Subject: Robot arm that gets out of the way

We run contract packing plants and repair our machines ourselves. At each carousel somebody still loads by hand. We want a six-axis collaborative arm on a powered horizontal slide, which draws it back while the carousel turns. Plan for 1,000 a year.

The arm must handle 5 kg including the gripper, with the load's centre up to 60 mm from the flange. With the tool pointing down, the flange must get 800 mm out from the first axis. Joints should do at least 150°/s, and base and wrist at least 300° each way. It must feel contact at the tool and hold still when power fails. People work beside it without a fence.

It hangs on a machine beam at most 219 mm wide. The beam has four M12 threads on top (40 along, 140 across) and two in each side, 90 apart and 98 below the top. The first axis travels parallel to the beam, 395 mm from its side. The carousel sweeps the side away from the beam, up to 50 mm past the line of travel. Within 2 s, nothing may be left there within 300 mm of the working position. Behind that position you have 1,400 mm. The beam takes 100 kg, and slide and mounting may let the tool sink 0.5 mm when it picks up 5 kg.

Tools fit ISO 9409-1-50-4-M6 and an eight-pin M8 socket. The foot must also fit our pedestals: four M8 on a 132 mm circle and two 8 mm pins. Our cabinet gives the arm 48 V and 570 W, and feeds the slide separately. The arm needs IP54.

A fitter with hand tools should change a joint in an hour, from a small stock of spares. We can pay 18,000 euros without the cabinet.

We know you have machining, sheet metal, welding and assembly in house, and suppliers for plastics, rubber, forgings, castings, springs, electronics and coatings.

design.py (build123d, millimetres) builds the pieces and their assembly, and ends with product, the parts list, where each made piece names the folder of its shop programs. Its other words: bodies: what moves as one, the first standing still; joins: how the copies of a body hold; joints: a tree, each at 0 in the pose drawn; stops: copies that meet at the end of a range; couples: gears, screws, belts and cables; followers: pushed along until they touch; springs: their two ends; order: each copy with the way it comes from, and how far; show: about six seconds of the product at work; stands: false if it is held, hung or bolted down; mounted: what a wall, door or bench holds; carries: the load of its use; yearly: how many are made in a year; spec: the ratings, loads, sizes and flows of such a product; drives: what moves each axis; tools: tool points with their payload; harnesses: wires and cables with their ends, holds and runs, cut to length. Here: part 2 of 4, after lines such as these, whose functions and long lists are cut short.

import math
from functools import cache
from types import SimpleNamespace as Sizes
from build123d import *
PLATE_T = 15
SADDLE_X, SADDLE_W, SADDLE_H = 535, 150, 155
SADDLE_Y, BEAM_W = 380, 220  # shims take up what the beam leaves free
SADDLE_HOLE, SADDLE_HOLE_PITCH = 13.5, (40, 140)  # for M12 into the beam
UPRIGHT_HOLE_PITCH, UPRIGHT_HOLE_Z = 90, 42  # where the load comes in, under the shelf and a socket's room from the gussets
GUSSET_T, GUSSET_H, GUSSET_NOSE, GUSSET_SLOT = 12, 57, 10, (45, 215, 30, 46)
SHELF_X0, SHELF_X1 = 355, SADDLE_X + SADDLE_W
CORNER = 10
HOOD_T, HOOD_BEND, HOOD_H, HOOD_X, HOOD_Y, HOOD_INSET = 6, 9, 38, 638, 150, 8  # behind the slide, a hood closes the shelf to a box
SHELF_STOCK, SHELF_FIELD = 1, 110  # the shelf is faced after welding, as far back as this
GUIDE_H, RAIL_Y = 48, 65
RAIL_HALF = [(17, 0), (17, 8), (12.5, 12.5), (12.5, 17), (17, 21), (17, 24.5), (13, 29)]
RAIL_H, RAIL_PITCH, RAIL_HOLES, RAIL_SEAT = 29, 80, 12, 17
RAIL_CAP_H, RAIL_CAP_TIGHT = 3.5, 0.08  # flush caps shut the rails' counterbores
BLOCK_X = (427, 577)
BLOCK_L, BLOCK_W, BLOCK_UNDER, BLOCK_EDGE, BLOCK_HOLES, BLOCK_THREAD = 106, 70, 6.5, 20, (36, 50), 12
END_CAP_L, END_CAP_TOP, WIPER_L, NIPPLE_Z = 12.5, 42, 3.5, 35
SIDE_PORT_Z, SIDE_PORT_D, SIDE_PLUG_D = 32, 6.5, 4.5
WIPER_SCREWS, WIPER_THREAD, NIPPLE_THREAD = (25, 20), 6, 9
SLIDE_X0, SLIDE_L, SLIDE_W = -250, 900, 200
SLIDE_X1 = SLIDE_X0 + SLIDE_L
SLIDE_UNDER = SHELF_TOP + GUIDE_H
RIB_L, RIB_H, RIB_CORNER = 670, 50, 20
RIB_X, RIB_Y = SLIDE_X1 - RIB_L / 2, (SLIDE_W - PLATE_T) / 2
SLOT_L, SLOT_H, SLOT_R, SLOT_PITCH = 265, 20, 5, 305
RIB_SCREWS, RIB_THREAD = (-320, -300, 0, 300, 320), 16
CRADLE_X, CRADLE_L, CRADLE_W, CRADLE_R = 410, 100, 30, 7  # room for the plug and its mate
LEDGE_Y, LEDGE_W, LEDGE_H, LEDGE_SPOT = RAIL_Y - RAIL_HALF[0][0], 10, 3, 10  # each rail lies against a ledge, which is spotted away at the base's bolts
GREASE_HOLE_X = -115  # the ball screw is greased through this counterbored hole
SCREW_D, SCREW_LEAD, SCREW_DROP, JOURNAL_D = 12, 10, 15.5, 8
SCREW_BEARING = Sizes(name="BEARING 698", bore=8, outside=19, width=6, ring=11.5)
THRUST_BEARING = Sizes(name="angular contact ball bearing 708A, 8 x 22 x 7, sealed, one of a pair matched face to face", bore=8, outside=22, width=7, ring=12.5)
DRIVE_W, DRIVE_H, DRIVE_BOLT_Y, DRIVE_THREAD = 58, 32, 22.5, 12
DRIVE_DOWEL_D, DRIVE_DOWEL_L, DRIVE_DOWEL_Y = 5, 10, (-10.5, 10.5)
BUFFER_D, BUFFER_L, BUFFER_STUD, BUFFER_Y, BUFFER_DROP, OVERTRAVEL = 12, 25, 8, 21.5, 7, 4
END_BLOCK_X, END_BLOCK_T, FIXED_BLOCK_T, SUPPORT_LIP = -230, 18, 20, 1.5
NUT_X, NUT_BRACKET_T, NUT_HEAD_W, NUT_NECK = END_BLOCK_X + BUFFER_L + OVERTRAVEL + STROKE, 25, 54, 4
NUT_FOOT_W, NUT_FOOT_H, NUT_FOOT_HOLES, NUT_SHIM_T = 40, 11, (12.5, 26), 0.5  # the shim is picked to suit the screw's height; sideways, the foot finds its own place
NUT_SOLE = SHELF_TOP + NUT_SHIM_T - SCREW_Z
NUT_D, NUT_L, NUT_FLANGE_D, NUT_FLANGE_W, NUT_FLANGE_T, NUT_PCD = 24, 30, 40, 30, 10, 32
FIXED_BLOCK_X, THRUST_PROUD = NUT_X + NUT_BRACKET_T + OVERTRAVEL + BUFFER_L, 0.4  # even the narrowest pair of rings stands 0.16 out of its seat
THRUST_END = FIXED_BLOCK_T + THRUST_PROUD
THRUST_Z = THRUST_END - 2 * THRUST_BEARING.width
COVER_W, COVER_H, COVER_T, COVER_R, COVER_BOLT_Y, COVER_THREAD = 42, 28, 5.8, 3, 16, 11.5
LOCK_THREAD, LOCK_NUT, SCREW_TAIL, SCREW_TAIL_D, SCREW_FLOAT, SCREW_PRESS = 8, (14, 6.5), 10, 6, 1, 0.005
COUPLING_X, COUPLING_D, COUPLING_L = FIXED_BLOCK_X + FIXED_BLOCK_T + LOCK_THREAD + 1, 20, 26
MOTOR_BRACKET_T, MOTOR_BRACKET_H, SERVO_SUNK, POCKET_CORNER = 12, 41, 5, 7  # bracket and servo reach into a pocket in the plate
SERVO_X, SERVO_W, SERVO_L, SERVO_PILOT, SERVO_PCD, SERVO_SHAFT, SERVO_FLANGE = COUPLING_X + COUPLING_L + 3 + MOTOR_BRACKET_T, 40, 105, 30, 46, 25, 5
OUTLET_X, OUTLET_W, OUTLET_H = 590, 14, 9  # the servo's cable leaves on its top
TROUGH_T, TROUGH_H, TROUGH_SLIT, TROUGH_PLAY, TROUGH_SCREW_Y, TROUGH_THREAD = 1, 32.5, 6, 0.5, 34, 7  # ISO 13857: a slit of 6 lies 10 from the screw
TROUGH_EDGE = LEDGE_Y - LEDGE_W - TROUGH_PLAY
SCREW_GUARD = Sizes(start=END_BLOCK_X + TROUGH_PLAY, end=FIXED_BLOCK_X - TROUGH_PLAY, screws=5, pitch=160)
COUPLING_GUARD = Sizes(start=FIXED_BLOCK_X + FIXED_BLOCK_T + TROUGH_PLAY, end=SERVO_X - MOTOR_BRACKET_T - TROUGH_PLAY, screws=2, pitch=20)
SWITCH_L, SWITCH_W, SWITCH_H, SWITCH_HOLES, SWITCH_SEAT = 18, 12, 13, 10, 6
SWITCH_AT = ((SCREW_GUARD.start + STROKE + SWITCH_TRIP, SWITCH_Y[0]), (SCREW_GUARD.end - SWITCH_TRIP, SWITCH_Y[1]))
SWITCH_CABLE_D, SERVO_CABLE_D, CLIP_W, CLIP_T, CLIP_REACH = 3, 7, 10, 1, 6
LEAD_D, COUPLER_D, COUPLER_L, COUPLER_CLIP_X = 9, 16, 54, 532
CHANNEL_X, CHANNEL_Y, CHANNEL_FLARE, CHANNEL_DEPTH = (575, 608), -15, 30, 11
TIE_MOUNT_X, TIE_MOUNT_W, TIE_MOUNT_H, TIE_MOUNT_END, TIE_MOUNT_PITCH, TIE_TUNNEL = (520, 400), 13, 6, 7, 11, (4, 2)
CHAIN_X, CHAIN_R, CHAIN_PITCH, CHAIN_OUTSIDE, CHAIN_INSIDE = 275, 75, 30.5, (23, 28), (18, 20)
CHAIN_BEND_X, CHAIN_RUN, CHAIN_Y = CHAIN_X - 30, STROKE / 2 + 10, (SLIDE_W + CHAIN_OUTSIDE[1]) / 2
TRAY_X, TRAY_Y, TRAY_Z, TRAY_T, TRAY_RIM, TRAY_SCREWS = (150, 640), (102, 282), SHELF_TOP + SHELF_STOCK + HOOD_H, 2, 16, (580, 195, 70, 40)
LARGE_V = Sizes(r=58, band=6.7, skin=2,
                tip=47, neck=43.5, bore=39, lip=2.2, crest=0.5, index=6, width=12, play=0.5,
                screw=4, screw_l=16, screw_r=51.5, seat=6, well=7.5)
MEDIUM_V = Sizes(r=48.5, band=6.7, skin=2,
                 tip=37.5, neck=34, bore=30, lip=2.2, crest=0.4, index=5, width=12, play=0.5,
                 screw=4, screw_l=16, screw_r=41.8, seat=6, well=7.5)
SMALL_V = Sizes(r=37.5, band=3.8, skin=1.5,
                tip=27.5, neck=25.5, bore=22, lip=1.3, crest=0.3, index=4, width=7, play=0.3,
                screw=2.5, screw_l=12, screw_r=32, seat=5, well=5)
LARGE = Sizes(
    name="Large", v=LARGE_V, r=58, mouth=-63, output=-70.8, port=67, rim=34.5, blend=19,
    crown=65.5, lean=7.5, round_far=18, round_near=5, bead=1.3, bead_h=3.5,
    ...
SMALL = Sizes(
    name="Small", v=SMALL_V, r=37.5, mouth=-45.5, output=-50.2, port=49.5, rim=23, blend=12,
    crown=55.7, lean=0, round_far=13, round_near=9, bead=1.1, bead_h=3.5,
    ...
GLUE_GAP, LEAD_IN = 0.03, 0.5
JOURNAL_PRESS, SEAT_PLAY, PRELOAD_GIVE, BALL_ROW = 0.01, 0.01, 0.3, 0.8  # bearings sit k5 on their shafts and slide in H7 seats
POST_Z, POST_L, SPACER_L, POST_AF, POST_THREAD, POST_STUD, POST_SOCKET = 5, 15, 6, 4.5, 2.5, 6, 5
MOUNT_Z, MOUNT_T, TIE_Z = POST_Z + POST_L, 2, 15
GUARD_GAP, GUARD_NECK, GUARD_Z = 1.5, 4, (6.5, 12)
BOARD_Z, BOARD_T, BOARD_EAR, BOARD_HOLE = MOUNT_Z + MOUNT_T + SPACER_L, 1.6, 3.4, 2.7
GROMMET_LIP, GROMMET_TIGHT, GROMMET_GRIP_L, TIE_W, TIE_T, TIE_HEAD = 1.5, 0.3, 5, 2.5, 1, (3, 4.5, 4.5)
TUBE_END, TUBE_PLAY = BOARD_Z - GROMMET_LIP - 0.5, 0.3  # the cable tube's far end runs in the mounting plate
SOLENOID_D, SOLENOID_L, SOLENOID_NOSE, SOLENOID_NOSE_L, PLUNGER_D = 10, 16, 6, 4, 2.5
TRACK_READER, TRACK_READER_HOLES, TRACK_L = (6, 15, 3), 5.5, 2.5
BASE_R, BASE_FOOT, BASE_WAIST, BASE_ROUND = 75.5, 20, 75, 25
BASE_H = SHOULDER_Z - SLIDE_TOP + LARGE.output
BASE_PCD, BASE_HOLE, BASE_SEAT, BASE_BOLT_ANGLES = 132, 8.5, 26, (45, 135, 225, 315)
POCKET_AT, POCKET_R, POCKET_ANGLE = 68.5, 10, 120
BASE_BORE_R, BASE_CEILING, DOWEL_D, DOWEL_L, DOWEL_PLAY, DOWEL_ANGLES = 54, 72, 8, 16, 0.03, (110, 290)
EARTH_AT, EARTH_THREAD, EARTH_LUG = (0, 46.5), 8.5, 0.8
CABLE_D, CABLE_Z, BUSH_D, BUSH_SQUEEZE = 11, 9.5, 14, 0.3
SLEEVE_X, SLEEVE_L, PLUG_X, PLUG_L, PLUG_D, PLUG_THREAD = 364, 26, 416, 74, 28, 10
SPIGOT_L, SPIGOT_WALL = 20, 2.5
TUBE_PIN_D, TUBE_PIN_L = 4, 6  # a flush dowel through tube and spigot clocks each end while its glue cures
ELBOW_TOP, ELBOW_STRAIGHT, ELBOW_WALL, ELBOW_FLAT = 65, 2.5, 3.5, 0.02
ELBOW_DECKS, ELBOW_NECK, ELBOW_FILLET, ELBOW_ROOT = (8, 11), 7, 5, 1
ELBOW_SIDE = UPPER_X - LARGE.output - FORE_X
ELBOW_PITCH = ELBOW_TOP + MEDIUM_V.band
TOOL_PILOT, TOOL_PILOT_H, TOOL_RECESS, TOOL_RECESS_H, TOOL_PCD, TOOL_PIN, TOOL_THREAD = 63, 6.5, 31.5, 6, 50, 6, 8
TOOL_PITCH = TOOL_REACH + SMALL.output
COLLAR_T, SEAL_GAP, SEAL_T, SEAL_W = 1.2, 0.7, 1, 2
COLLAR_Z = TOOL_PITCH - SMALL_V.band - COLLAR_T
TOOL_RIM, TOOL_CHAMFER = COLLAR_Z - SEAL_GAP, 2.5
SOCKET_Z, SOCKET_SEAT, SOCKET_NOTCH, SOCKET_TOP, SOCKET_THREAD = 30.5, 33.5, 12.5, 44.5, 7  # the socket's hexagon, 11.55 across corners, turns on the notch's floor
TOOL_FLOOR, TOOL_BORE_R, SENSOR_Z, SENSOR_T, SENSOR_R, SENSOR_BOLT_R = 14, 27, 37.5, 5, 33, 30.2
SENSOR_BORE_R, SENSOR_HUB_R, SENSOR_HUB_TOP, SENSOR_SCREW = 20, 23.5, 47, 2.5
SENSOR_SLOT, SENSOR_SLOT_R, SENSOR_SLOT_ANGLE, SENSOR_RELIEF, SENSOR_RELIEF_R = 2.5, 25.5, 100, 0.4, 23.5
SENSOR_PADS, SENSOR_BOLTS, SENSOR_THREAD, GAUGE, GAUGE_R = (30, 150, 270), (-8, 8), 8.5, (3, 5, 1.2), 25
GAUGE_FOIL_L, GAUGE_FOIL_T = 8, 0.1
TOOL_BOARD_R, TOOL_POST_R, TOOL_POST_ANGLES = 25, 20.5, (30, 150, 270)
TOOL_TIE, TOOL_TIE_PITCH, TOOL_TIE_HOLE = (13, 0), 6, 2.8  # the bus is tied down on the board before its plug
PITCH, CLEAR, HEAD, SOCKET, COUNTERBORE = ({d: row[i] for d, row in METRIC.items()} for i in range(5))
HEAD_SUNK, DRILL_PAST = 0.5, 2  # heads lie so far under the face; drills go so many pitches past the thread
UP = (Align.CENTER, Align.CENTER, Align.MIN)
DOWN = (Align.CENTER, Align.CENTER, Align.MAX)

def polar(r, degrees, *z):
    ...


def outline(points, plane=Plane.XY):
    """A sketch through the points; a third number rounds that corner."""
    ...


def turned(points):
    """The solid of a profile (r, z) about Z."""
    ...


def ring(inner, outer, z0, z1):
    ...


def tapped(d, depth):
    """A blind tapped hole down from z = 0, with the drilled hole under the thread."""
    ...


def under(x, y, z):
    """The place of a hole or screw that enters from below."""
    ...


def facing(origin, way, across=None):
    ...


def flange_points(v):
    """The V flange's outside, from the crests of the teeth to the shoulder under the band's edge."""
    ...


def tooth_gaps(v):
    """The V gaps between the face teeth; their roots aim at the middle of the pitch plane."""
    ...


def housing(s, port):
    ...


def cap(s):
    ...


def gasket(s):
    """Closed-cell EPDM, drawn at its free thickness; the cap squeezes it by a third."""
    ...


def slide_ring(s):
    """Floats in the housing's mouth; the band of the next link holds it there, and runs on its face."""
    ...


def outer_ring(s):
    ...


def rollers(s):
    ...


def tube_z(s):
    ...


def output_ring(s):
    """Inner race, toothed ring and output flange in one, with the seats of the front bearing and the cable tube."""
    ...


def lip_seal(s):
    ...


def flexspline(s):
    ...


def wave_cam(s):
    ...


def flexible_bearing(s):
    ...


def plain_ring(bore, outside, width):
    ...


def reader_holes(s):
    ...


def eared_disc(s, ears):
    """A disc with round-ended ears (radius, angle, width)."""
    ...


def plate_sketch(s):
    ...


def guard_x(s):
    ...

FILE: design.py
def mounting_plate(s):
    """A T-shaped tab is bent down at the port: the bus is tied to its neck, and its head keeps the wires off the star wheel."""
    x, (low, high) = guard_x(s), GUARD_Z
    tab = [(s.disc_r - 1, 0), (x, 0, MOUNT_T), (x, high - MOUNT_Z), (x + MOUNT_T, high - MOUNT_Z), (x + MOUNT_T, MOUNT_T, 2 * MOUNT_T), (s.disc_r - 1, MOUNT_T)]
    with BuildPart() as part:
        extrude(plate_sketch(s), MOUNT_T)
        extrude(outline(tab, Plane.XZ), GUARD_NECK / 2, both=True)
        with BuildSketch(Plane.YZ.offset(x)):
            with Locations((0, (low + high) / 2 - MOUNT_Z)):
                RectangleRounded(s.guard_w, high - low, MOUNT_T)
        extrude(amount=MOUNT_T)
        Hole((s.tube[0] + TUBE_PLAY) / 2)
        with Locations(*[polar(s.post_r, a) for a in s.post_angles]):
            Hole(CLEAR[POST_THREAD] / 2)
        with Locations(polar(s.pin_r, s.pin_angle)):
            Hole(SOLENOID_NOSE / 2)
        with Locations(*reader_holes(s)):
            Hole(1)
    return part.part


def grip_z(s):
    return s.grommet.height - GROMMET_GRIP_L / 2


def grommet(s):
    """Split, and drawn free: it is laid round the wires once their plugs have passed, and buttoned into the drive board from above.
    The wires twist freely in its sleeve; only the top is narrower than they are, and a tie draws it shut on them."""
    g, lip = s.grommet, GROMMET_LIP
    seat, rim, throat = (g.hole + GROMMET_TIGHT) / 2, g.hole / 2 + lip, g.height - GROMMET_GRIP_L
    with BuildPart() as part:
        revolve(outline([(g.way / 2, -lip, 0.8), (rim, -lip, 0.8), (rim, 0), (seat, 0), (seat, BOARD_T), (rim, BOARD_T), (rim, BOARD_T + lip), (g.neck / 2, throat),
                         (g.neck / 2, g.height, 0.8), (g.grip / 2, g.height, 0.8), (g.grip / 2, throat), (g.way / 2, throat - g.way / 2)], Plane.XZ), Axis.Z)
    return part.part


def grommet_tie(s):
    r = (s.grommet.neck - GROMMET_TIGHT) / 2
    with BuildPart() as part:
        add(ring(r, r + TIE_T, -TIE_W / 2, TIE_W / 2))
        with Locations((r + (TIE_T + TIE_HEAD[0]) / 2, 0)):
            Box(*TIE_HEAD)
    return part.part


def drive_board(s):
    with BuildPart() as part:
        extrude(eared_disc(s, [(s.post_r, a, 2 * BOARD_EAR) for a in s.post_angles]), BOARD_T)
        Hole(s.grommet.hole / 2)
        with Locations(*[polar(s.post_r, a) for a in s.post_angles]):
            Hole(BOARD_HOLE / 2)
        with Locations(polar(s.pin_r, s.pin_angle)):
            Hole(SOLENOID_D / 2 + 1)
    return part.part


def standoff(length):
    """A hexagon spacer with a stud below and a tapped hole above."""
    with BuildPart() as part:
        with BuildSketch():
            RegularPolygon(POST_AF / 2, 6, major_radius=False)
        extrude(amount=length)
        Cylinder(POST_THREAD / 2, POST_STUD, align=DOWN)
        with Locations((0, 0, length)):
            Cylinder(POST_THREAD / 2, POST_SOCKET, align=DOWN, mode=Mode.SUBTRACT)
    return part.part


@cache
def cap_screw(d, length):
    """ISO 4762."""
    with BuildPart() as part:
        Cylinder(HEAD[d] / 2, d, align=UP)
        Cylinder(d / 2, length, align=DOWN)
        with BuildSketch(Plane.XY.offset(d)):
            RegularPolygon(SOCKET[d] / 2, 6, major_radius=False)
        extrude(amount=-0.55 * d, mode=Mode.SUBTRACT)
    return part.part


# ======== Base, tubes and elbow
def base_points():
    """The outside from the foot to the shoulder, and the inside from the foot to the top."""
    v = LARGE_V
    return ([(BASE_R - LEAD_IN, 0), (BASE_R, LEAD_IN), (BASE_R, BASE_FOOT, BASE_ROUND), (v.r, BASE_WAIST, BASE_ROUND), (v.r, BASE_H - v.band)],
            [(BASE_BORE_R + LEAD_IN, 0), (BASE_BORE_R, LEAD_IN), (BASE_BORE_R, BASE_CEILING), (v.bore, BASE_CEILING), (v.bore, BASE_H + v.crest)])


def pocket_points():
    """A bolt pocket on the X axis, open outward."""
    apex = POCKET_AT - POCKET_R / math.sin(math.radians(POCKET_ANGLE / 2))
    dx, dy = polar(50, POCKET_ANGLE / 2)
    return [(apex + dx, dy), (apex, 0, POCKET_R), (apex + dx, -dy)]


def make_base():
    outside, inside = base_points()
    with BuildPart() as part:
        revolve(outline([*outside, *[(r, BASE_H - z) for r, z in flange_points(LARGE_V)[::-1]], *inside[::-1]], Plane.XZ), Axis.Z)
        for angle in BASE_BOLT_ANGLES:
            extrude(outline(pocket_points(), Plane.XY.offset(BASE_SEAT).rotated((0, 0, angle))), BASE_H, dir=(0, 0, 1), mode=Mode.SUBTRACT)
        with Locations(*[polar(BASE_PCD / 2, a) for a in BASE_BOLT_ANGLES]):
            Hole(BASE_HOLE / 2)
        with Locations(*[polar(BASE_PCD / 2, a) for a in DOWEL_ANGLES]):
            Cylinder((DOWEL_D + DOWEL_PLAY) / 2, DOWEL_L / 2 + 1, align=UP, mode=Mode.SUBTRACT)
        with Locations(facing((0, 0, CABLE_Z), (1, 0, 0))):
            Cylinder(BUSH_D / 2, 2 * BASE_R, align=UP, mode=Mode.SUBTRACT)
        with Locations(under(*EARTH_AT, BASE_CEILING)):
            add(tapped(4, EARTH_THREAD), mode=Mode.SUBTRACT)
        with Locations(facing((0, 0, BASE_H), (0, 0, -1), (-1, 0, 0))):
            add(tooth_gaps(LARGE_V), mode=Mode.SUBTRACT)
    return part.part


def tube_end_points(e):
    """The outside from the spigot's end to the shoulder, the inside from the teeth, and the inside from the spigot's end."""
    v, spigot, end = e.v, e.tube.socket - 2 * GLUE_GAP, e.seam + SPIGOT_L
    flare = [(e.tube.r, e.flare[1], e.flare[3]), (v.r, e.flare[0], e.flare[2])] if e.flare else []
    hollow, floor = e.tube.socket - SPIGOT_WALL, max(e.seam - 4, v.band + 4)
    relief = [(v.bore, v.lip), (e.bore, v.lip + v.bore - e.bore)] if v.bore > e.bore else []
    return ([(spigot - LEAD_IN, end), (spigot, end - 1), (spigot, e.seam), (e.tube.r, e.seam), *flare, (v.r, v.band)],
            [(v.bore, -v.crest), *relief],
            [(hollow, end), (hollow, floor), (e.bore, floor)])


def tube_pin_place(t, z):
    return facing((-t.r, 0, z), (1, 0, 0))


def tube_end(e):
    outside, front, back = tube_end_points(e)
    with BuildPart() as part:
        revolve(outline([*flange_points(e.v), *outside[::-1], *back, *front[::-1]], Plane.XZ), Axis.Z)
        add(tooth_gaps(e.v), mode=Mode.SUBTRACT)
        with Locations(tube_pin_place(e.tube, e.seam + SPIGOT_L / 2)):
            Cylinder(TUBE_PIN_D / 2, TUBE_PIN_L, align=UP, mode=Mode.SUBTRACT)
    return part.part


def socket_points(t):
    return [(t.socket + LEAD_IN, 0), (t.socket, LEAD_IN), (t.socket, SPIGOT_L + 1), (t.r - t.wall, SPIGOT_L + 2)]


def arm_tube(t, length):
    socket = socket_points(t)
    with BuildPart() as part:
        revolve(outline([(t.r, 0), (t.r, length), *[(r, length - z) for r, z in socket], *socket[::-1]], Plane.XZ), Axis.Z)
        with Locations(*[tube_pin_place(t, z) for z in (SPIGOT_L / 2, length - SPIGOT_L / 2)]):
            Cylinder((TUBE_PIN_D + DOWEL_PLAY) / 2, TUBE_PIN_L, align=UP, mode=Mode.SUBTRACT)
    return part.part


def elbow_bend(wall=0.0):
    """Round sections that fan out about the inside corner, from the elbow joint's size down to the forearm's."""
    x0, sections = ELBOW_SIDE + LARGE_V.band + ELBOW_STRAIGHT, []
    for k in range(9):
        cos, sin = polar(1, 90 * k / 8)
        full = 1 - ELBOW_FLAT * (2 * sin * cos) ** 2
        inner = Vector(x0 + (-MEDIUM_V.r - x0) * sin, 0, ELBOW_TOP - (ELBOW_TOP - LARGE_V.r) * cos)
        outer = Vector(x0 + (MEDIUM_V.r - x0) * sin * full, 0, ELBOW_TOP - (ELBOW_TOP + LARGE_V.r) * cos * full)
        with BuildSketch(Plane((inner + outer) / 2, x_dir=inner - outer, z_dir=Vector(0, 1, 0).cross(inner - outer))) as sketch:
            Circle((inner - outer).length / 2 - wall)
        sections.append(sketch.sketch)
    with BuildPart() as part:
        loft(sections)
        extrude(sections[0], -ELBOW_STRAIGHT)
    return part.part


def elbow_ports():
    return [(LARGE_V, facing((ELBOW_SIDE, 0, 0), (1, 0, 0), (0, 0, -1))), (MEDIUM_V, facing((0, 0, ELBOW_PITCH), (0, 0, -1)))]


def elbow_room():
    with BuildPart() as part:
        add(elbow_bend(ELBOW_WALL))
        for (v, place), thick in zip(elbow_ports(), ELBOW_DECKS):
            deck, wall = v.band + thick, v.r - ELBOW_WALL
            with Locations(place):
                add(turned([(0, 0), (v.r, 0), (v.r, deck + ELBOW_WALL + ELBOW_FILLET), (wall - ELBOW_FILLET, deck, 2 * ELBOW_FILLET), (0, deck)]), mode=Mode.SUBTRACT)
        for (v, place), thick in zip(elbow_ports(), ELBOW_DECKS):
            deck, throat = v.band + thick, v.neck - ELBOW_NECK
            with Locations(place):
                add(turned([(0, -15), (v.bore, -15), (v.bore, v.lip), (throat, v.lip + v.bore - throat), (throat, deck + 1), (0, deck + 1)]))
    return part.part


def make_elbow():
    with BuildPart() as part:
        add(elbow_bend())
        for v, place in elbow_ports():
            *flange, root = flange_points(v)
            with Locations(place):
                add(turned([(0, -v.crest), *flange, (*root, ELBOW_ROOT), (v.tip, v.band), (v.tip, v.band + 1), (0, v.band + 1)]))
        add(elbow_room(), mode=Mode.SUBTRACT)
        for v, place in elbow_ports():
            with Locations(place):
                add(tooth_gaps(v), mode=Mode.SUBTRACT)
    return part.part


# ======== Tool end
def tool_flange_points():
    """The outside from the face, the recess from the face, and the inside from the rim."""
    pilot, recess, r = TOOL_PILOT / 2, TOOL_RECESS / 2, SMALL_V.r
    return ([(pilot - LEAD_IN, 0), (pilot, LEAD_IN), (pilot, TOOL_PILOT_H), (r - TOOL_CHAMFER, TOOL_PILOT_H), (r, TOOL_PILOT_H + TOOL_CHAMFER), (r, TOOL_RIM)],
            [(recess + LEAD_IN, 0), (recess, LEAD_IN), (recess, TOOL_RECESS_H), (0, TOOL_RECESS_H)],
            [(SENSOR_R + LEAD_IN, TOOL_RIM), (SENSOR_R, TOOL_RIM - LEAD_IN), (SENSOR_R, SENSOR_Z), (TOOL_BORE_R, SENSOR_Z), (TOOL_BORE_R, TOOL_FLOOR), (0, TOOL_FLOOR)])


def sensor_bolts():
    return [polar(SENSOR_BOLT_R, pad + a) for pad in SENSOR_PADS for a in SENSOR_BOLTS]


def make_tool_flange():
    outside, recess, inside = tool_flange_points()
    with BuildPart() as part:
        revolve(outline([*outside, *inside, *recess[::-1]], Plane.XZ), Axis.Z)
        with Locations(*[under(*polar(TOOL_PCD / 2, a, 0)) for a in BASE_BOLT_ANGLES]):
            add(tapped(6, TOOL_THREAD), mode=Mode.SUBTRACT)
        with Locations((TOOL_PCD / 2, 0, 0)):
            Cylinder(TOOL_PIN / 2, TOOL_RECESS_H, align=UP, mode=Mode.SUBTRACT)
        with Locations(*[(x, y, SENSOR_Z) for x, y in sensor_bolts()]):
            add(tapped(SENSOR_SCREW, SENSOR_THREAD), mode=Mode.SUBTRACT)
        with Locations(*[polar(TOOL_POST_R, a, TOOL_FLOOR) for a in TOOL_POST_ANGLES]):
            add(tapped(POST_THREAD, POST_STUD + 1), mode=Mode.SUBTRACT)
        notch = [(-SOCKET_SEAT - rise, SOCKET_Z + side * (SOCKET_NOTCH / 2 + rise)) for side, rise in ((-1, 5), (-1, 0), (1, 0), (1, 5))]
        extrude(outline(notch, Plane.XZ), SMALL_V.r, both=True, mode=Mode.SUBTRACT)
        with Locations(facing((-SOCKET_SEAT, 0, SOCKET_Z), (-1, 0, 0))):
            Cylinder(4, 10, align=DOWN, mode=Mode.SUBTRACT)  # M8 x 0.5
    return part.part


def make_sensor_body():
    """Three slots leave the rim as three beams, each screwed down on a pad at its middle; three spokes, which carry the gauges, join them to the hub."""
    v, top = SMALL_V, SENSOR_Z + SENSOR_T
    with BuildPart() as part:
        revolve(outline([(SENSOR_BORE_R, SENSOR_Z), (SENSOR_R - 0.6, SENSOR_Z), (SENSOR_R - 0.1, SENSOR_Z + LEAD_IN), (SENSOR_R - 0.1, top), (SENSOR_HUB_R, top),
                         (SENSOR_HUB_R, COLLAR_Z), (v.r, COLLAR_Z), (v.r, COLLAR_Z + COLLAR_T), *[(r, TOOL_PITCH - z) for r, z in flange_points(v)[::-1]],
                         (v.bore, TOOL_PITCH + v.crest), (v.bore, SENSOR_HUB_TOP), (SENSOR_BORE_R, SENSOR_HUB_TOP)], Plane.XZ), Axis.Z)
        with BuildSketch(Plane.XY.offset(SENSOR_Z)):
            for pad in SENSOR_PADS:
                SlotArc(Edge.make_circle(SENSOR_SLOT_R, start_angle=pad - SENSOR_SLOT_ANGLE / 2, end_angle=pad + SENSOR_SLOT_ANGLE / 2), SENSOR_SLOT)
        extrude(amount=SENSOR_T, mode=Mode.SUBTRACT)
        with Locations((0, 0, SENSOR_Z)), PolarLocations(SENSOR_R, 3, SENSOR_PADS[0] + 60):  # the beams stand free between the pads
            Cylinder(SENSOR_RELIEF_R, SENSOR_RELIEF, align=UP, mode=Mode.SUBTRACT)
        with Locations(*[(x, y, TOOL_PITCH) for x, y in sensor_bolts()]):
            CounterBoreHole(CLEAR[SENSOR_SCREW] / 2, COUNTERBORE[SENSOR_SCREW] / 2, TOOL_PITCH - top)
        with Locations(under(0, 0, TOOL_PITCH)):
            add(tooth_gaps(v), mode=Mode.SUBTRACT)
    return part.part


def make_sensor_seal():
    """Soft foam, drawn at its free thickness; it presses with about 5 N."""
    return plain_ring(2 * (SMALL_V.r - SEAL_W), 2 * SMALL_V.r, SEAL_T)


def make_strain_gauge():
    """The shear grids and the potted lead ends lie on the spoke; the foil carries the bending grids out onto the middle of the rim's beam."""
    length, width, _ = GAUGE
    with BuildPart() as part:
        Box(*GAUGE, align=DOWN)
        with Locations(((GAUGE_FOIL_L - length) / 2, 0)):
            Box(GAUGE_FOIL_L, width, GAUGE_FOIL_T, align=DOWN)
    return part.part


def make_tool_board():
    with BuildPart() as part:
        Cylinder(TOOL_BOARD_R, BOARD_T, align=UP)
        with Locations(*[polar(TOOL_POST_R, a) for a in TOOL_POST_ANGLES]):
            Hole(BOARD_HOLE / 2)
        with Locations(TOOL_TIE), GridLocations(TOOL_TIE_PITCH, 0, 2, 1):
            Hole(TOOL_TIE_HOLE / 2)
    return part.part


def make_tool_socket():
    """M8, eight pins (IEC 61076-2-104)."""
    top = SOCKET_TOP - SOCKET_SEAT
    with BuildPart() as part:
        add(turned([(0, -SOCKET_THREAD), (4, -SOCKET_THREAD), (4, 4), (3.5, 4), (3.5, 5), (4, 5), (4, top - 0.5), (3.5, top), (2.8, top), (2.8, 5), (0, 5)]))
        with BuildSketch():
            RegularPolygon(5, 6, major_radius=False)
        extrude(amount=2.5)
        with Locations((0, 0, 5), *[polar(1.7, k * 360 / 7, 5) for k in range(7)]):
            Cylinder(0.3, 4.5, align=UP)
    return part.part


# ======== Base cable's fittings
def make_cable_bush():
    """Drawn free; its hole squeezes it onto the cable."""
    seat = BUSH_D / 2 + BUSH_SQUEEZE
    with BuildPart() as part:
        revolve(outline([(CABLE_D / 2, BASE_BORE_R - 2.5), (BUSH_D / 2 + 1.5, BASE_BORE_R - 2.5), (BUSH_D / 2 + 1.5, BASE_BORE_R - 0.7), (seat, BASE_BORE_R - 0.7),
                         (seat, BASE_R + 0.5, 1), (CABLE_D / 2, BASE_R + 0.5)], Plane.XZ), Axis.Z)
    return part.part


def make_base_plug():
    """M23 cable plug: gland nut, shell and fluted coupling ring."""
    r = PLUG_D / 2
    with BuildPart() as part:
        add(turned([(0, 0), (r - 4, 0), (r - 2, 4), (r - 2, 13), (r, 13), (r, 15.5), (r - 0.5, 16), (r, 16.5), (r, 42), (r - 1.5, 42), (r - 1.5, 52),
                    (r, 52), (r, PLUG_L), (r - 2.5, PLUG_L), (r - 2.5, PLUG_L - PLUG_THREAD), (0, PLUG_L - PLUG_THREAD)]))
        with BuildSketch(Plane.XY.offset(4)):
            RegularPolygon(r, 6)
        extrude(amount=8.5)
        with Locations((0, 0, 55)), PolarLocations(r, 16, 360 / 32):
            Box(1.6, 2, 15, align=UP, mode=Mode.SUBTRACT)
        with Locations((0, 0, PLUG_L - PLUG_THREAD)), PolarLocations(6, 6):
            Cylinder(1, 7, align=UP)
    return part.part


def make_lead_coupler():
    """The base plug's mate, moulded onto the lead from the control box; its nose takes the plug's coupling ring."""
    nose, body = PLUG_D / 2 - 2.5, COUPLER_D / 2
    with BuildPart() as part:
        add(turned([(0, -PLUG_THREAD), (nose, -PLUG_THREAD), (nose, 6), (body, 12), (body, COUPLER_L - 5), (LEAD_D / 2 + 1, COUPLER_L), (0, COUPLER_L)]))
        with Locations((0, 0, -PLUG_THREAD)), PolarLocations(6, 6):
            Cylinder(1.05, 8, align=UP, mode=Mode.SUBTRACT)
    return part.part


def cable_clip(d, height):
    """A one-screw clip for a cable along X at that height; its foot points along Y."""
    with BuildPart() as part:
        with BuildSketch(Plane.YZ):
            with Locations((0, height)):
                Circle(d / 2 + CLIP_T)
                Rectangle(d, height, align=(Align.CENTER, Align.MAX))
            Rectangle(d / 2 + CLIP_REACH + CLIP_W / 2, 2 * CLIP_T, align=(Align.MIN, Align.MIN))
            with Locations((0, height)):
                Circle(d / 2, mode=Mode.SUBTRACT)
        extrude(amount=CLIP_W / 2, both=True)
        with Locations((0, d / 2 + CLIP_REACH)):
            Hole(CLEAR[4] / 2)
    return part.part


def clip_screw_place(place, d):
    return place * Pos(0, d / 2 + CLIP_REACH, 0)


def dowel(d, length):
    """ISO 2338."""
    with BuildPart() as part:
        Cylinder(d / 2, length, align=UP)
        chamfer(part.edges().filter_by(GeomType.CIRCLE), min(d / 10, LEAD_IN))
    return part.part


def make_dowel():
    return dowel(DOWEL_D, DOWEL_L)


def make_drive_dowel():
    return dowel(DRIVE_DOWEL_D, DRIVE_DOWEL_L)


def make_tube_pin():
    return dowel(TUBE_PIN_D, TUBE_PIN_L)


# ======== Guides, bought; Z runs from the rail's seat to the block's face; without their balls
def rail_section(play=0.0):
    half = [(y + play, z + play * (z == RAIL_H)) for y, z in RAIL_HALF]
    return outline([*half, *[(-y, z) for y, z in half[::-1]]], Plane.YZ)


def rail_holes():
    return [SLIDE_X0 + SLIDE_L / 2 + (k - (RAIL_HOLES - 1) / 2) * RAIL_PITCH for k in range(RAIL_HOLES)]


def make_rail():
    with BuildPart() as part:
        extrude(rail_section(), SLIDE_L / 2, both=True)
        with Locations((0, 0, RAIL_H)), GridLocations(RAIL_PITCH, 0, RAIL_HOLES, 1):
            CounterBoreHole(CLEAR[8] / 2, COUNTERBORE[8] / 2, RAIL_H - RAIL_SEAT)
    return part.part


def make_rail_cap():
    with BuildPart() as part:
        Cylinder((COUNTERBORE[8] + RAIL_CAP_TIGHT) / 2, RAIL_CAP_H, align=UP)
        chamfer(part.edges().sort_by(Axis.Z)[-1], LEAD_IN)
    return part.part


def make_guide_block():
    y, edge = BLOCK_W / 2, GUIDE_H - BLOCK_EDGE
    half = [(y - 1, BLOCK_UNDER), (y - 1, edge - 1.5), (y - 2.5, edge), (y, edge), (y, GUIDE_H)]
    with BuildPart() as part:
        extrude(outline([*half, *[(-y, z) for y, z in half[::-1]]], Plane.YZ), BLOCK_L / 2, both=True)
        extrude(rail_section(0.05), BLOCK_L, both=True, mode=Mode.SUBTRACT)
        with Locations((0, 0, GUIDE_H)), GridLocations(*BLOCK_HOLES, 3, 2):
            Cylinder(4, BLOCK_THREAD, align=DOWN, mode=Mode.SUBTRACT)
        with Locations(*wiper_screws(BLOCK_L / 2), *wiper_screws(-BLOCK_L / 2)):
            Cylinder(1.5, 2 * WIPER_THREAD + 2, mode=Mode.SUBTRACT)
    return part.part


def wiper_screws(x):
    return [facing((x, side * WIPER_SCREWS[0], WIPER_SCREWS[1]), (1, 0, 0)) for side in (1, -1)]


def block_end(length, nipple_hole):
    with BuildPart() as part:
        with Locations((0, 0, BLOCK_UNDER)):
            Box(length, BLOCK_W - 2, END_CAP_TOP - BLOCK_UNDER, align=UP)
        extrude(rail_section(0.2), length, both=True, mode=Mode.SUBTRACT)
        with Locations(facing((0, 0, NIPPLE_Z), (1, 0, 0))):
            Hole(nipple_hole / 2)
    return part.part


def make_block_end_cap():
    with BuildPart() as part:
        add(block_end(END_CAP_L, 6))
        with Locations(*wiper_screws(0)):
            Hole(CLEAR[3] / 2)
        with Locations(*[facing((0, side * (BLOCK_W / 2 - 1), SIDE_PORT_Z), (0, side, 0)) for side in (1, -1)]):  # plugged grease ports
            add(ring(SIDE_PLUG_D / 2, SIDE_PORT_D / 2, -3, 0), mode=Mode.SUBTRACT)
    return part.part


def make_block_wiper():
    """The end seal, with the two screws that hold it and the end cap on the block."""
    with BuildPart() as part:
        add(block_end(WIPER_L, CLEAR[6]))
        with Locations(*wiper_screws(WIPER_L / 2)):
            Cylinder(HEAD[3] / 2, 2, align=UP)
            Cylinder(1.5, WIPER_L + END_CAP_L + WIPER_THREAD, align=DOWN)
    return part.part


def make_grease_nipple():
    with BuildPart() as part:
        with BuildSketch():
            RegularPolygon(4, 6, major_radius=False)
        extrude(amount=4)
        add(turned([(0, 4), (2, 4), (2, 6), (3.4, 7.5, 1), (2, 10.5), (0, 10.5)]))
        Cylinder(3, NIPPLE_THREAD, align=DOWN)
    return part.part

# ======== Slide
def hanger_xs():
    """Where the two bearing blocks and the motor's bracket hang under the plate."""
    return END_BLOCK_X - END_BLOCK_T / 2, FIXED_BLOCK_X + FIXED_BLOCK_T / 2, SERVO_X - MOTOR_BRACKET_T / 2


def drive_bolts():
    return [(x, side * DRIVE_BOLT_Y) for x in hanger_xs() for side in (-1, 1)]


def drive_dowels():
    return [(x, y, z) for x, z in zip(hanger_xs(), (0, 0, SERVO_SUNK)) for y in DRIVE_DOWEL_Y]


def guard_screws():
    return [((g.start + g.end) / 2 + x, side * y) for g in (SCREW_GUARD, COUPLING_GUARD) for side in (1, -1) for x, y in trough_holes(g)]


def edge_screws():
    """In the plate's back edge: for the tie mounts and the chain's moving end."""
    return [screw for place in TIE_MOUNTS for screw in mount_screws(place, 1)] + mount_screws(CHAIN_END, 2)


def servo_pocket():
    x0, x1, y = SERVO_X - MOTOR_BRACKET_T - POCKET_CORNER, SERVO_X + SERVO_L + POCKET_CORNER, DRIVE_W / 2 + 1
    return [(x0, -y, POCKET_CORNER), (x1, -y, POCKET_CORNER), (x1, y, POCKET_CORNER), (x0, y, POCKET_CORNER)]


def channel_points():
    """From the servo's outlet out through the back edge."""
    (x0, x1), edge = CHANNEL_X, SLIDE_W / 2
    return [(x0 - CHANNEL_FLARE - CORNER, edge + CORNER), (x0, edge - CHANNEL_FLARE, CHANNEL_FLARE), (x0, CHANNEL_Y, POCKET_CORNER), (x1, CHANNEL_Y, POCKET_CORNER), (x1, edge + CORNER)]


def rib_bolts():
    return [(RIB_X + x, side * RIB_Y) for side in (-1, 1) for x in RIB_SCREWS]


def rail_bolts():
    return [(x, side * RAIL_Y) for side in (-1, 1) for x in rail_holes()]


def slide_plate_points():
    y = SLIDE_W / 2
    return [(SLIDE_X0 + CORNER, -y), (SLIDE_X1, -y), (SLIDE_X1, y), (SLIDE_X0 + CORNER, y), (SLIDE_X0, y - CORNER), (SLIDE_X0, CORNER - y)]


def slide_clip_holes():
    return [tuple(clip_screw_place(*clip).position)[:2] for clip in ((BASE_CLIP, CABLE_D), (COUPLER_CLIP, COUPLER_D))]


def make_slide_plate():
    with BuildPart() as part:
        extrude(outline(slide_plate_points()), PLATE_T)
        with BuildSketch():
            with Locations((SLIDE_X0 + SLIDE_L / 2, 0)), GridLocations(0, 2 * LEDGE_Y - LEDGE_W, 1, 2):
                Rectangle(SLIDE_L, LEDGE_W)
            with Locations(*[polar(BASE_PCD / 2, a) for a in BASE_BOLT_ANGLES]):
                Circle(LEDGE_SPOT / 2, mode=Mode.SUBTRACT)
        extrude(amount=-LEDGE_H)
        with Locations(*rail_bolts(), *[polar(BASE_PCD / 2, a) for a in BASE_BOLT_ANGLES]):
            Hole(4)
        with Locations(*[polar(BASE_PCD / 2, a, PLATE_T) for a in DOWEL_ANGLES]):
            Cylinder(DOWEL_D / 2, DOWEL_L / 2, align=DOWN, mode=Mode.SUBTRACT)
        with Locations(*[under(x, y, 0) for x, y in rib_bolts()]):
            CounterBoreHole(CLEAR[6] / 2, COUNTERBORE[6] / 2, 6 + HEAD_SUNK)
        with Locations(*[(x, y, PLATE_T) for x, y in drive_bolts()]):
            CounterBoreHole(CLEAR[5] / 2, COUNTERBORE[5] / 2, 5 + HEAD_SUNK)
        with Locations(*drive_dowels()):
            Cylinder(DRIVE_DOWEL_D / 2, DRIVE_DOWEL_L / 2, align=UP, mode=Mode.SUBTRACT)
        with Locations((GREASE_HOLE_X, 0, PLATE_T)):
            CounterBoreHole(CLEAR[8] / 2, COUNTERBORE[8] / 2, 8 + HEAD_SUNK)
        with Locations(*slide_clip_holes()):
            Hole(2)
        with Locations(*[under(x, y, 0) for x, y in guard_screws()]):
            add(tapped(3, TROUGH_THREAD), mode=Mode.SUBTRACT)
        with Locations(*[Pos(0, 0, -SLIDE_UNDER) * screw for screw in edge_screws()]):
            add(tapped(4, DRIVE_THREAD), mode=Mode.SUBTRACT)
        extrude(outline(servo_pocket()), SERVO_SUNK, mode=Mode.SUBTRACT)
        extrude(outline(channel_points(), Plane.XY.offset(PLATE_T)), CHANNEL_DEPTH, dir=(0, 0, -1), mode=Mode.SUBTRACT)
        with BuildSketch(Plane.XY.offset(PLATE_T)):
            with Locations((CRADLE_X + CRADLE_L / 2, 0)):
                RectangleRounded(CRADLE_L, CRADLE_W, CRADLE_R)
        extrude(amount=CABLE_Z - PLUG_D / 2, mode=Mode.SUBTRACT)
    return part.part


def rib_points():
    x = RIB_L / 2
    return [(-x, 0), (x, 0), (x, RIB_H - RIB_CORNER), (x - RIB_CORNER, RIB_H), (RIB_CORNER - x, RIB_H), (-x, RIB_H - RIB_CORNER)]


def rib_slots():
    return [[(side * SLOT_PITCH / 2 + i * SLOT_L / 2, (RIB_H + j * SLOT_H) / 2, SLOT_R) for i, j in ((-1, -1), (1, -1), (1, 1), (-1, 1))] for side in (-1, 1)]


def make_rib():
    with BuildPart() as part:
        extrude(outline(rib_points()), PLATE_T)
        for slot in rib_slots():
            extrude(outline(slot), PLATE_T, mode=Mode.SUBTRACT)
        with Locations(*[facing((x, 0, PLATE_T / 2), (0, -1, 0)) for x in RIB_SCREWS]):
            add(tapped(6, RIB_THREAD), mode=Mode.SUBTRACT)
    return part.part


# ======== Slide drive; the blocks have the screw's axis as Z, and Y up
def dowel_hole():
    """The slip fit over a drive dowel, down from z = 0."""
    return ring(0, (DRIVE_DOWEL_D + DOWEL_PLAY) / 2, -DRIVE_DOWEL_L / 2 - 1, 0)


def hanger(thickness, height, sunk=0):
    top = SCREW_DROP + sunk
    with BuildPart() as part:
        with Locations((0, top)):
            Box(DRIVE_W, height, thickness, align=(Align.CENTER, Align.MAX, Align.MIN))
        with Locations(*[facing((side * DRIVE_BOLT_Y, top, thickness / 2), (0, 1, 0)) for side in (1, -1)]):
            add(tapped(5, DRIVE_THREAD + sunk), mode=Mode.SUBTRACT)
        with Locations(*[facing((y, top, thickness / 2), (0, 1, 0)) for y in DRIVE_DOWEL_Y]):
            add(dowel_hole(), mode=Mode.SUBTRACT)
    return part.part


def buffer_places():
    return [under(side * BUFFER_Y, -BUFFER_DROP, 0) for side in (-1, 1)]


def bearing_block(thickness, b, face, depth):
    seat = (b.outside + SEAT_PLAY) / 2
    with BuildPart() as part:
        add(hanger(thickness, DRIVE_H))
        Hole(b.outside / 2 - SUPPORT_LIP)
        with Locations(face):
            add(turned([(0, 0), (seat + LEAD_IN, 0), (seat, -LEAD_IN), (seat, -depth), (0, -depth)]), mode=Mode.SUBTRACT)
        with Locations(*buffer_places()):
            add(tapped(4, BUFFER_STUD + 1.5), mode=Mode.SUBTRACT)
    return part.part


def make_end_block():
    """Its bearing floats, so that the screw may grow."""
    return bearing_block(END_BLOCK_T, SCREW_BEARING, under(0, 0, 0), SCREW_BEARING.width + SCREW_FLOAT)


def make_fixed_block():
    """Its matched pair bears 1.4 kN either way. The cover clamps the outer rings and the lock nut the inner rings, each pair solid."""
    with BuildPart() as part:
        add(bearing_block(FIXED_BLOCK_T, THRUST_BEARING, Pos(0, 0, FIXED_BLOCK_T), FIXED_BLOCK_T - THRUST_Z))
        with Locations((0, 0, FIXED_BLOCK_T)), GridLocations(2 * COVER_BOLT_Y, 0, 2, 1):
            add(tapped(4, COVER_THREAD), mode=Mode.SUBTRACT)
    return part.part


def make_bearing_cover():
    """Its ground face bears on the outer ring alone. Two screws at 0.8 N m clamp the pair with 2 kN, which closes it to its matched preload."""
    with BuildPart() as part:
        with BuildSketch():
            RectangleRounded(COVER_W, COVER_H, COVER_R)
        extrude(amount=COVER_T)
        Hole(THRUST_BEARING.outside / 2 - SUPPORT_LIP)
        with GridLocations(2 * COVER_BOLT_Y, 0, 2, 1):
            Hole(CLEAR[4] / 2)
    return part.part


def servo_bolts():
    return [polar(SERVO_PCD / 2, a) for a in (45, 225)]


def make_motor_bracket():
    with BuildPart() as part:
        add(hanger(MOTOR_BRACKET_T, MOTOR_BRACKET_H, SERVO_SUNK))
        with Locations((0, 0, MOTOR_BRACKET_T)):
            CounterSinkHole(SERVO_PILOT / 2, SERVO_PILOT / 2 + LEAD_IN, counter_sink_angle=90)
        with Locations(*servo_bolts()):
            Hole(2)
    return part.part


def nut_bolts():
    return [polar(NUT_PCD / 2, a) for a in (45, 135, 225, 315)]


def make_nut_bracket():
    """The nut is centred in its head and screwed to it on the bench."""
    head, instep = NUT_FLANGE_W / 2, NUT_SOLE + NUT_FOOT_H
    half = [(NUT_FOOT_W / 2, NUT_SOLE), (NUT_FOOT_W / 2, instep), (NUT_NECK / 2, instep), (NUT_NECK / 2, -head), (NUT_HEAD_W / 2, -head), (NUT_HEAD_W / 2, head)]
    with BuildPart() as part:
        extrude(outline([*half, *[(-x, y) for x, y in half[::-1]]]), NUT_BRACKET_T)
        with Locations((0, 0, NUT_BRACKET_T)):
            CounterSinkHole(NUT_D / 2, NUT_D / 2 + LEAD_IN, counter_sink_angle=90)
        with Locations(*[(x, y, NUT_BRACKET_T) for x, y in nut_bolts()]):
            add(tapped(4, DRIVE_THREAD), mode=Mode.SUBTRACT)
        with Locations(facing((0, NUT_SOLE, NUT_BRACKET_T / 2), (0, 1, 0), (0, 0, 1))), GridLocations(*NUT_FOOT_HOLES, 2, 2):
            Cylinder(3, NUT_FOOT_H, align=UP, mode=Mode.SUBTRACT)
    return part.part


def make_nut_shim():
    with BuildPart() as part:
        Box(NUT_BRACKET_T, NUT_FOOT_W, NUT_SHIM_T, align=UP)
        with GridLocations(*NUT_FOOT_HOLES, 2, 2):
            Hole(CLEAR[6] / 2)
    return part.part


def make_ball_screw():
    start, r, journal = END_BLOCK_X - FIXED_BLOCK_X, SCREW_D / 2, JOURNAL_D / 2
    tail, tight = THRUST_END + LOCK_THREAD, journal + SCREW_PRESS / 2
    with BuildPart() as part:
        revolve(outline([(0, start - SCREW_BEARING.width), (tight, start - SCREW_BEARING.width), (tight, start), (r - 1, start), (r - 1, start + 1), (r, start + 2),
                         (r, -2), (r - 1, -1), (r - 1, THRUST_Z), (journal, THRUST_Z), (journal, tail), (SCREW_TAIL_D / 2, tail), (SCREW_TAIL_D / 2, tail + SCREW_TAIL),
                         (0, tail + SCREW_TAIL)], Plane.XZ), Axis.Z)
    return part.part


def make_ball_nut():
    with BuildPart() as part:
        with BuildSketch():
            Circle(NUT_FLANGE_D / 2)
            Rectangle(NUT_FLANGE_W, NUT_FLANGE_W, mode=Mode.INTERSECT)
            with Locations(*nut_bolts()):
                Circle(CLEAR[4] / 2, mode=Mode.SUBTRACT)
        extrude(amount=NUT_FLANGE_T)
        Cylinder(NUT_D / 2 - 0.02, NUT_L, align=DOWN)
        Hole(SCREW_D / 2 + 0.05)
    return part.part


def make_lock_nut():
    """A square bearing nut; a set screw presses a brass pad on the thread."""
    across, length = LOCK_NUT
    with BuildPart() as part:
        with BuildSketch():
            RectangleRounded(across, across, 3)
            Circle(JOURNAL_D / 2, mode=Mode.SUBTRACT)
        extrude(amount=length)
        with BuildSketch(Plane((0, -across / 2, length / 2), z_dir=(0, -1, 0))):
            RegularPolygon(0.75, 6, major_radius=False)
        extrude(amount=-1.5, mode=Mode.SUBTRACT)
    return part.part


def make_shaft_coupling():
    with BuildPart() as part:
        Cylinder(COUPLING_D / 2, COUPLING_L, align=UP)
        add([ring(COUPLING_D / 2 - 3, COUPLING_D, z, z + 1) for z in (9.5, 11.5, 13.5, 15.5)], mode=Mode.SUBTRACT)
        with Locations((0, 0, COUPLING_L)):
            CounterBoreHole(SCREW_TAIL_D / 2, JOURNAL_D / 2, COUPLING_L / 2)
    return part.part


def make_servo():
    with BuildPart() as part:
        Box(SERVO_W, SERVO_W, SERVO_L, align=UP)
        with Locations((0, 0, SERVO_FLANGE)), GridLocations(SERVO_W, SERVO_W, 2, 2):
            Box(16, 16, SERVO_L, align=UP, mode=Mode.SUBTRACT)
        with Locations((0, (SERVO_W + OUTLET_H) / 2, OUTLET_X - SERVO_X)):
            Box(OUTLET_W, OUTLET_H, OUTLET_W)
        Cylinder(SERVO_PILOT / 2 - 0.02, 2.5, align=DOWN)
        with Locations(*servo_bolts()):
            Hole(CLEAR[4] / 2)
        Cylinder(JOURNAL_D / 2 + 0.03, 2 * SERVO_SHAFT + 0.2, mode=Mode.SUBTRACT)
    return part.part


def make_servo_shaft():
    with BuildPart() as part:
        Cylinder(JOURNAL_D / 2, 2 * SERVO_SHAFT)
    return part.part


def make_buffer():
    with BuildPart() as part:
        Cylinder(BUFFER_D / 2, BUFFER_L, align=UP)
        Cylinder(2, BUFFER_STUD, align=DOWN)
    return part.part


def switch_bolts():
    return [(x + side * SWITCH_HOLES / 2, y) for x, y in SWITCH_AT for side in (-1, 1)]


def make_limit_switch():
    with BuildPart() as part:
        Box(SWITCH_L, SWITCH_W, SWITCH_H, align=UP)
        with Locations((0, 0, SWITCH_H)), GridLocations(SWITCH_HOLES, 0, 2, 1):
            CounterBoreHole(CLEAR[3] / 2, COUNTERBORE[3] / 2, SWITCH_H - SWITCH_SEAT)
    return part.part


# ======== Guards and cable way
def trough_holes(g):
    return [((k - (g.screws - 1) / 2) * g.pitch, TROUGH_SCREW_Y) for k in range(g.screws)]


def trough_half(g):
    """A Z section under the plate; its twin is the same piece, turned round."""
    t, wall, slit = TROUGH_T, DRIVE_W / 2, TROUGH_SLIT / 2
    section = [(TROUGH_EDGE, 0), (wall - t, 0, 2 * t), (wall - t, t - TROUGH_H, t), (slit, t - TROUGH_H), (slit, -TROUGH_H), (wall, -TROUGH_H, 2 * t), (wall, -t, t), (TROUGH_EDGE, -t)]
    with BuildPart() as part:
        extrude(outline(section, Plane.YZ), (g.end - g.start) / 2, both=True)
        with Locations(*trough_holes(g)):
            Hole(CLEAR[3] / 2)
    return part.part


def make_screw_guard():
    return trough_half(SCREW_GUARD)


def make_coupling_guard():
    return trough_half(COUPLING_GUARD)


def mount_screws(place, count):
    return [place * Pos((k + 1) * TIE_MOUNT_PITCH, 0) for k in range(count)]


def tie_mount(screws):
    """The cables lie on it along X; their tie passes the tunnel over the origin."""
    with BuildPart() as part:
        with Locations((screws * TIE_MOUNT_PITCH / 2, 0)):
            Box(screws * TIE_MOUNT_PITCH + 2 * TIE_MOUNT_END, TIE_MOUNT_W, TIE_MOUNT_H, align=UP)
        with Locations((0, 0, TIE_MOUNT_H / 2)):
            Box(TIE_TUNNEL[0], TIE_MOUNT_W, TIE_TUNNEL[1], mode=Mode.SUBTRACT)
        with Locations(*mount_screws(Pos(0, 0, TIE_MOUNT_H), screws)):
            CounterBoreHole(CLEAR[4] / 2, COUNTERBORE[4] / 2, TIE_MOUNT_H - 2 * CLIP_T)
    return part.part


def make_tie_mount():
    return tie_mount(1)


def make_energy_chain():
    """From the middle of its bend: the bend, the lying run and the fixed end."""
    with BuildSketch(Plane.YZ) as link:
        with Locations((CHAIN_R, 0)):
            Rectangle(*CHAIN_OUTSIDE)
            Rectangle(*CHAIN_INSIDE, mode=Mode.SUBTRACT)
    straight, bent = int(CHAIN_RUN / CHAIN_PITCH), round(math.pi * CHAIN_R / CHAIN_PITCH)
    with BuildPart() as part:
        extrude(link.sketch, CHAIN_RUN)
        revolve(link.sketch, Axis.Z, 180)
        windows = [*[Pos((k + 0.5) * CHAIN_PITCH, 0) for k in range(straight)], *[Rot(0, 0, (k + 0.5) * 180 / bent) for k in range(bent)]]
        with Locations(*windows), Locations((0, CHAIN_R)):  # between the cross bars
            Box(CHAIN_PITCH / 2, CHAIN_PITCH, CHAIN_INSIDE[1], mode=Mode.SUBTRACT)
        with Locations(CHAIN_ANCHOR):
            add(tie_mount(2))
    return part.part


def make_chain_end():
    """The moving end: it clears the tray, and its cheeks reach into the first link."""
    (high, wide), middle, length = CHAIN_OUTSIDE, CHAIN_Y - SLIDE_W / 2, CHAIN_X - CHAIN_BEND_X - TIE_MOUNT_END
    behind = (Align.MAX, Align.CENTER, Align.CENTER)
    with BuildPart() as part:
        with Locations((-TIE_MOUNT_END, 0, middle)):
            Box(length - OVERTRAVEL - 1, wide - 2, high, align=behind)
            Box(length + 2, CHAIN_INSIDE[1] - 0.4, high / 2, align=behind)
            Box(length + 2, CHAIN_INSIDE[1] - 3, CHAIN_INSIDE[0], align=behind, mode=Mode.SUBTRACT)
        add(tie_mount(2))
    return part.part


def tray_screws():
    x, y, along, across = TRAY_SCREWS
    return [(x + i * along / 2, y + j * across / 2) for i in (-1, 1) for j in (-1, 1)]


def anchor_screws():
    return [tuple(screw.position)[:2] for screw in mount_screws(CHAIN * CHAIN_ANCHOR, 2)]


def make_chain_tray():
    """Its far rim is turned up to guide the chain, and its near rim down."""
    t, (near, far) = TRAY_T, TRAY_Y
    section = [(near, t - TRAY_RIM), (near + t, t - TRAY_RIM), (near + t, 0, t), (far, 0, 2 * t), (far, TRAY_RIM), (far - t, TRAY_RIM), (far - t, t, t), (near, t, 2 * t)]
    with BuildPart() as part:
        extrude(outline(section, Plane.YZ.offset(TRAY_X[0])), TRAY_X[1] - TRAY_X[0], dir=(1, 0, 0))
        for d, places in ((5, tray_screws()), (4, anchor_screws())):
            with Locations(*places):
                Hole(CLEAR[d] / 2)
    return part.part


# ======== Bracket
def gusset_xs():
    return [SADDLE_X + SADDLE_W / 2 + side * ((SADDLE_W - GUSSET_T) / 2 - 1) for side in (-1, 1)]


def block_bolts():
    """Six to a block, less the pair that lies over the front gusset."""
    rows = [x + i * BLOCK_HOLES[0] for x in BLOCK_X for i in (-1, 0, 1)]
    return [(x, side * RAIL_Y + j * BLOCK_HOLES[1] / 2) for side in (-1, 1) for x in rows if abs(x - gusset_xs()[0]) > GUSSET_T for j in (-1, 1)]


def block_dowels():
    """The far rail's blocks are pushed against these; the near rail's blocks follow their rail."""
    return [(x + i * BLOCK_HOLES[0], RAIL_Y + (BLOCK_W + DOWEL_D) / 2) for x in BLOCK_X for i in (-1, 1)]


def nut_bracket_bolts():
    return [(NUT_X + (NUT_BRACKET_T + i * NUT_FOOT_HOLES[0]) / 2, j * NUT_FOOT_HOLES[1] / 2) for i in (-1, 1) for j in (-1, 1)]


def beam_bolts():
    return [(side * UPRIGHT_HOLE_PITCH / 2, UPRIGHT_HOLE_Z - SADDLE_H / 2) for side in (-1, 1)]


def shelf_clip_holes():
    return [tuple(clip_screw_place(place, SWITCH_CABLE_D).position)[:2] for place in SWITCH_CLIPS]


def shelf_points():
    y = SLIDE_W / 2
    return [(SHELF_X0 + CORNER, -y), (SHELF_X1, -y), (SHELF_X1, SADDLE_Y), (SADDLE_X, SADDLE_Y), (SHELF_X0, y), (SHELF_X0, CORNER - y)]


def make_shelf():
    with BuildPart() as part:
        extrude(outline(shelf_points()), PLATE_T + SHELF_STOCK)
        with Locations((SHELF_X0, SHELF_FIELD, PLATE_T)):
            Box(SLIDE_L, SADDLE_Y, SHELF_STOCK, align=(Align.CENTER, Align.MAX, Align.MIN), mode=Mode.SUBTRACT)
        for d, places in ((8, block_bolts()), (6, nut_bracket_bolts())):
            with Locations(*[under(x, y, 0) for x, y in places]):
                CounterBoreHole(CLEAR[d] / 2, COUNTERBORE[d] / 2, d + HEAD_SUNK)
        for d, places in ((3, switch_bolts()), (4, shelf_clip_holes())):
            with Locations(*places):
                Hole(d / 2)
        with Locations(*[(x, y, PLATE_T) for x, y in block_dowels()]):
            Cylinder(DOWEL_D / 2, DOWEL_L / 2, align=DOWN, mode=Mode.SUBTRACT)
    return part.part


def hood_points():
    """The flat of its top, anticlockwise; a wall is bent down along the shelf's taper, and one on the right."""
    bend, slope = HOOD_BEND + HOOD_T, (SADDLE_X - SHELF_X0) / (SADDLE_Y - SLIDE_W / 2)
    on_taper = lambda y: (SADDLE_X - (SADDLE_Y - y) * slope + (HOOD_INSET + bend) * math.hypot(1, slope), y)
    return [on_taper(SADDLE_Y - bend * slope / math.hypot(1, slope)), on_taper(HOOD_Y), (HOOD_X - bend, HOOD_Y), (HOOD_X - bend, SADDLE_Y), on_taper(SADDLE_Y)]


def make_hood():
    """Both walls are welded to the shelf, and its end to the upright; the front stays open for the paint."""
    t, bend, top = HOOD_T, HOOD_BEND + HOOD_T, [Vector(*corner) for corner in hood_points()]
    with BuildPart() as part:
        extrude(outline(hood_points()), -t)
        for a, b in zip(top[::2], top[1::2]):
            with BuildSketch(Plane(b, x_dir=(b - a).cross(Vector(0, 0, 1)), z_dir=a - b)):
                add(outline([(-t, 0), (bend, 0, bend), (bend, -HOOD_H), (HOOD_BEND, -HOOD_H), (HOOD_BEND, -t, HOOD_BEND), (-t, -t)]))
                split(bisect_by=Plane.YZ)
            extrude(amount=(b - a).length, dir=(a - b).normalized())
        for d, places in ((5, tray_screws()), (4, anchor_screws())):
            with Locations(*places):
                Hole(d / 2)
    return part.part


def gusset_points():
    length = SADDLE_Y + SLIDE_W / 2
    return [(-length, GUSSET_H), (-length, GUSSET_H - GUSSET_NOSE), (0, 0), (0, GUSSET_H)]


def gusset_slot():
    near, far, low, high = GUSSET_SLOT
    return [(-far, low, SLOT_R), (-near, low, SLOT_R), (-near, high, SLOT_R), (-far, high, SLOT_R)]


def make_gusset():
    with BuildPart() as part:
        extrude(outline(gusset_points()), GUSSET_T)
        extrude(outline(gusset_slot()), GUSSET_T, mode=Mode.SUBTRACT)
    return part.part


def make_upright():
    with BuildPart() as part:
        Box(SADDLE_W, SADDLE_H, PLATE_T, align=UP)
        with Locations(*beam_bolts()):
            Hole(SADDLE_HOLE / 2)
    return part.part


def make_saddle_top():
    with BuildPart() as part:
        Box(SADDLE_W, BEAM_W, PLATE_T, align=UP)
        with GridLocations(*SADDLE_HOLE_PITCH, 2, 2):
            Hole(SADDLE_HOLE / 2)
    return part.part


# ======== The pieces that come in sizes
# Each ball bearing is sealed on both sides (2RS), and its row of balls is drawn as a ridge in the outer ring
def ball_row(b, play):
    r, middle = b.ring / 2 + play, b.width / 2
    return [(r, 0), (r, middle - BALL_ROW), (r - BALL_ROW, middle), (r, middle + BALL_ROW), (r, b.width)]


def bearing_inner(b):
    return turned([(b.bore / 2, b.width), (b.bore / 2, 0), *ball_row(b, 0)])


def bearing_outer(b):
    return turned([(b.outside / 2, b.width), (b.outside / 2, 0), *ball_row(b, 0.05)])


def cable_tube_points(s):
    """The outside, from the end that is glued into the output ring."""
    r, length = s.tube[0] / 2, TUBE_END - tube_z(s)
    return [(r, 0), (r, length - LEAD_IN), (r - 0.3, length)]


def cable_tube(s):
    outside, bore = cable_tube_points(s), s.tube[0] / 2 - s.tube[1]
    return turned([(bore, 0), *outside, (bore, outside[-1][1])])


def make_large_housing():
    return housing(LARGE, LARGE.port)


def make_small_housing():
    return housing(SMALL, SMALL.port)


def make_large_cap():
    return cap(LARGE)


def make_small_cap():
    return cap(SMALL)


def make_large_gasket():
    return gasket(LARGE)


def make_small_gasket():
    return gasket(SMALL)


def make_large_slide_ring():
    return slide_ring(LARGE)


def make_small_slide_ring():
    return slide_ring(SMALL)


def make_large_outer_ring():
    return outer_ring(LARGE)


def make_small_outer_ring():
    return outer_ring(SMALL)


def make_large_rollers():
    return rollers(LARGE)


def make_small_rollers():
    return rollers(SMALL)


def make_large_output_ring():
    return output_ring(LARGE)


def make_small_output_ring():
    return output_ring(SMALL)


def make_large_lip_seal():
    return lip_seal(LARGE)


def make_small_lip_seal():
    return lip_seal(SMALL)


def make_large_output_track():
    return plain_ring(2 * LARGE_V.neck, 2 * LARGE.track_r, TRACK_L)


def make_small_output_track():
    return plain_ring(2 * SMALL_V.neck, 2 * SMALL.track_r, TRACK_L)


def make_large_flexspline():
    return flexspline(LARGE)


def make_small_flexspline():
    return flexspline(SMALL)


def make_large_wave_cam():
    return wave_cam(LARGE)


def make_small_wave_cam():
    return wave_cam(SMALL)


def make_large_flexible_bearing():
    return flexible_bearing(LARGE)


def make_small_flexible_bearing():
    return flexible_bearing(SMALL)
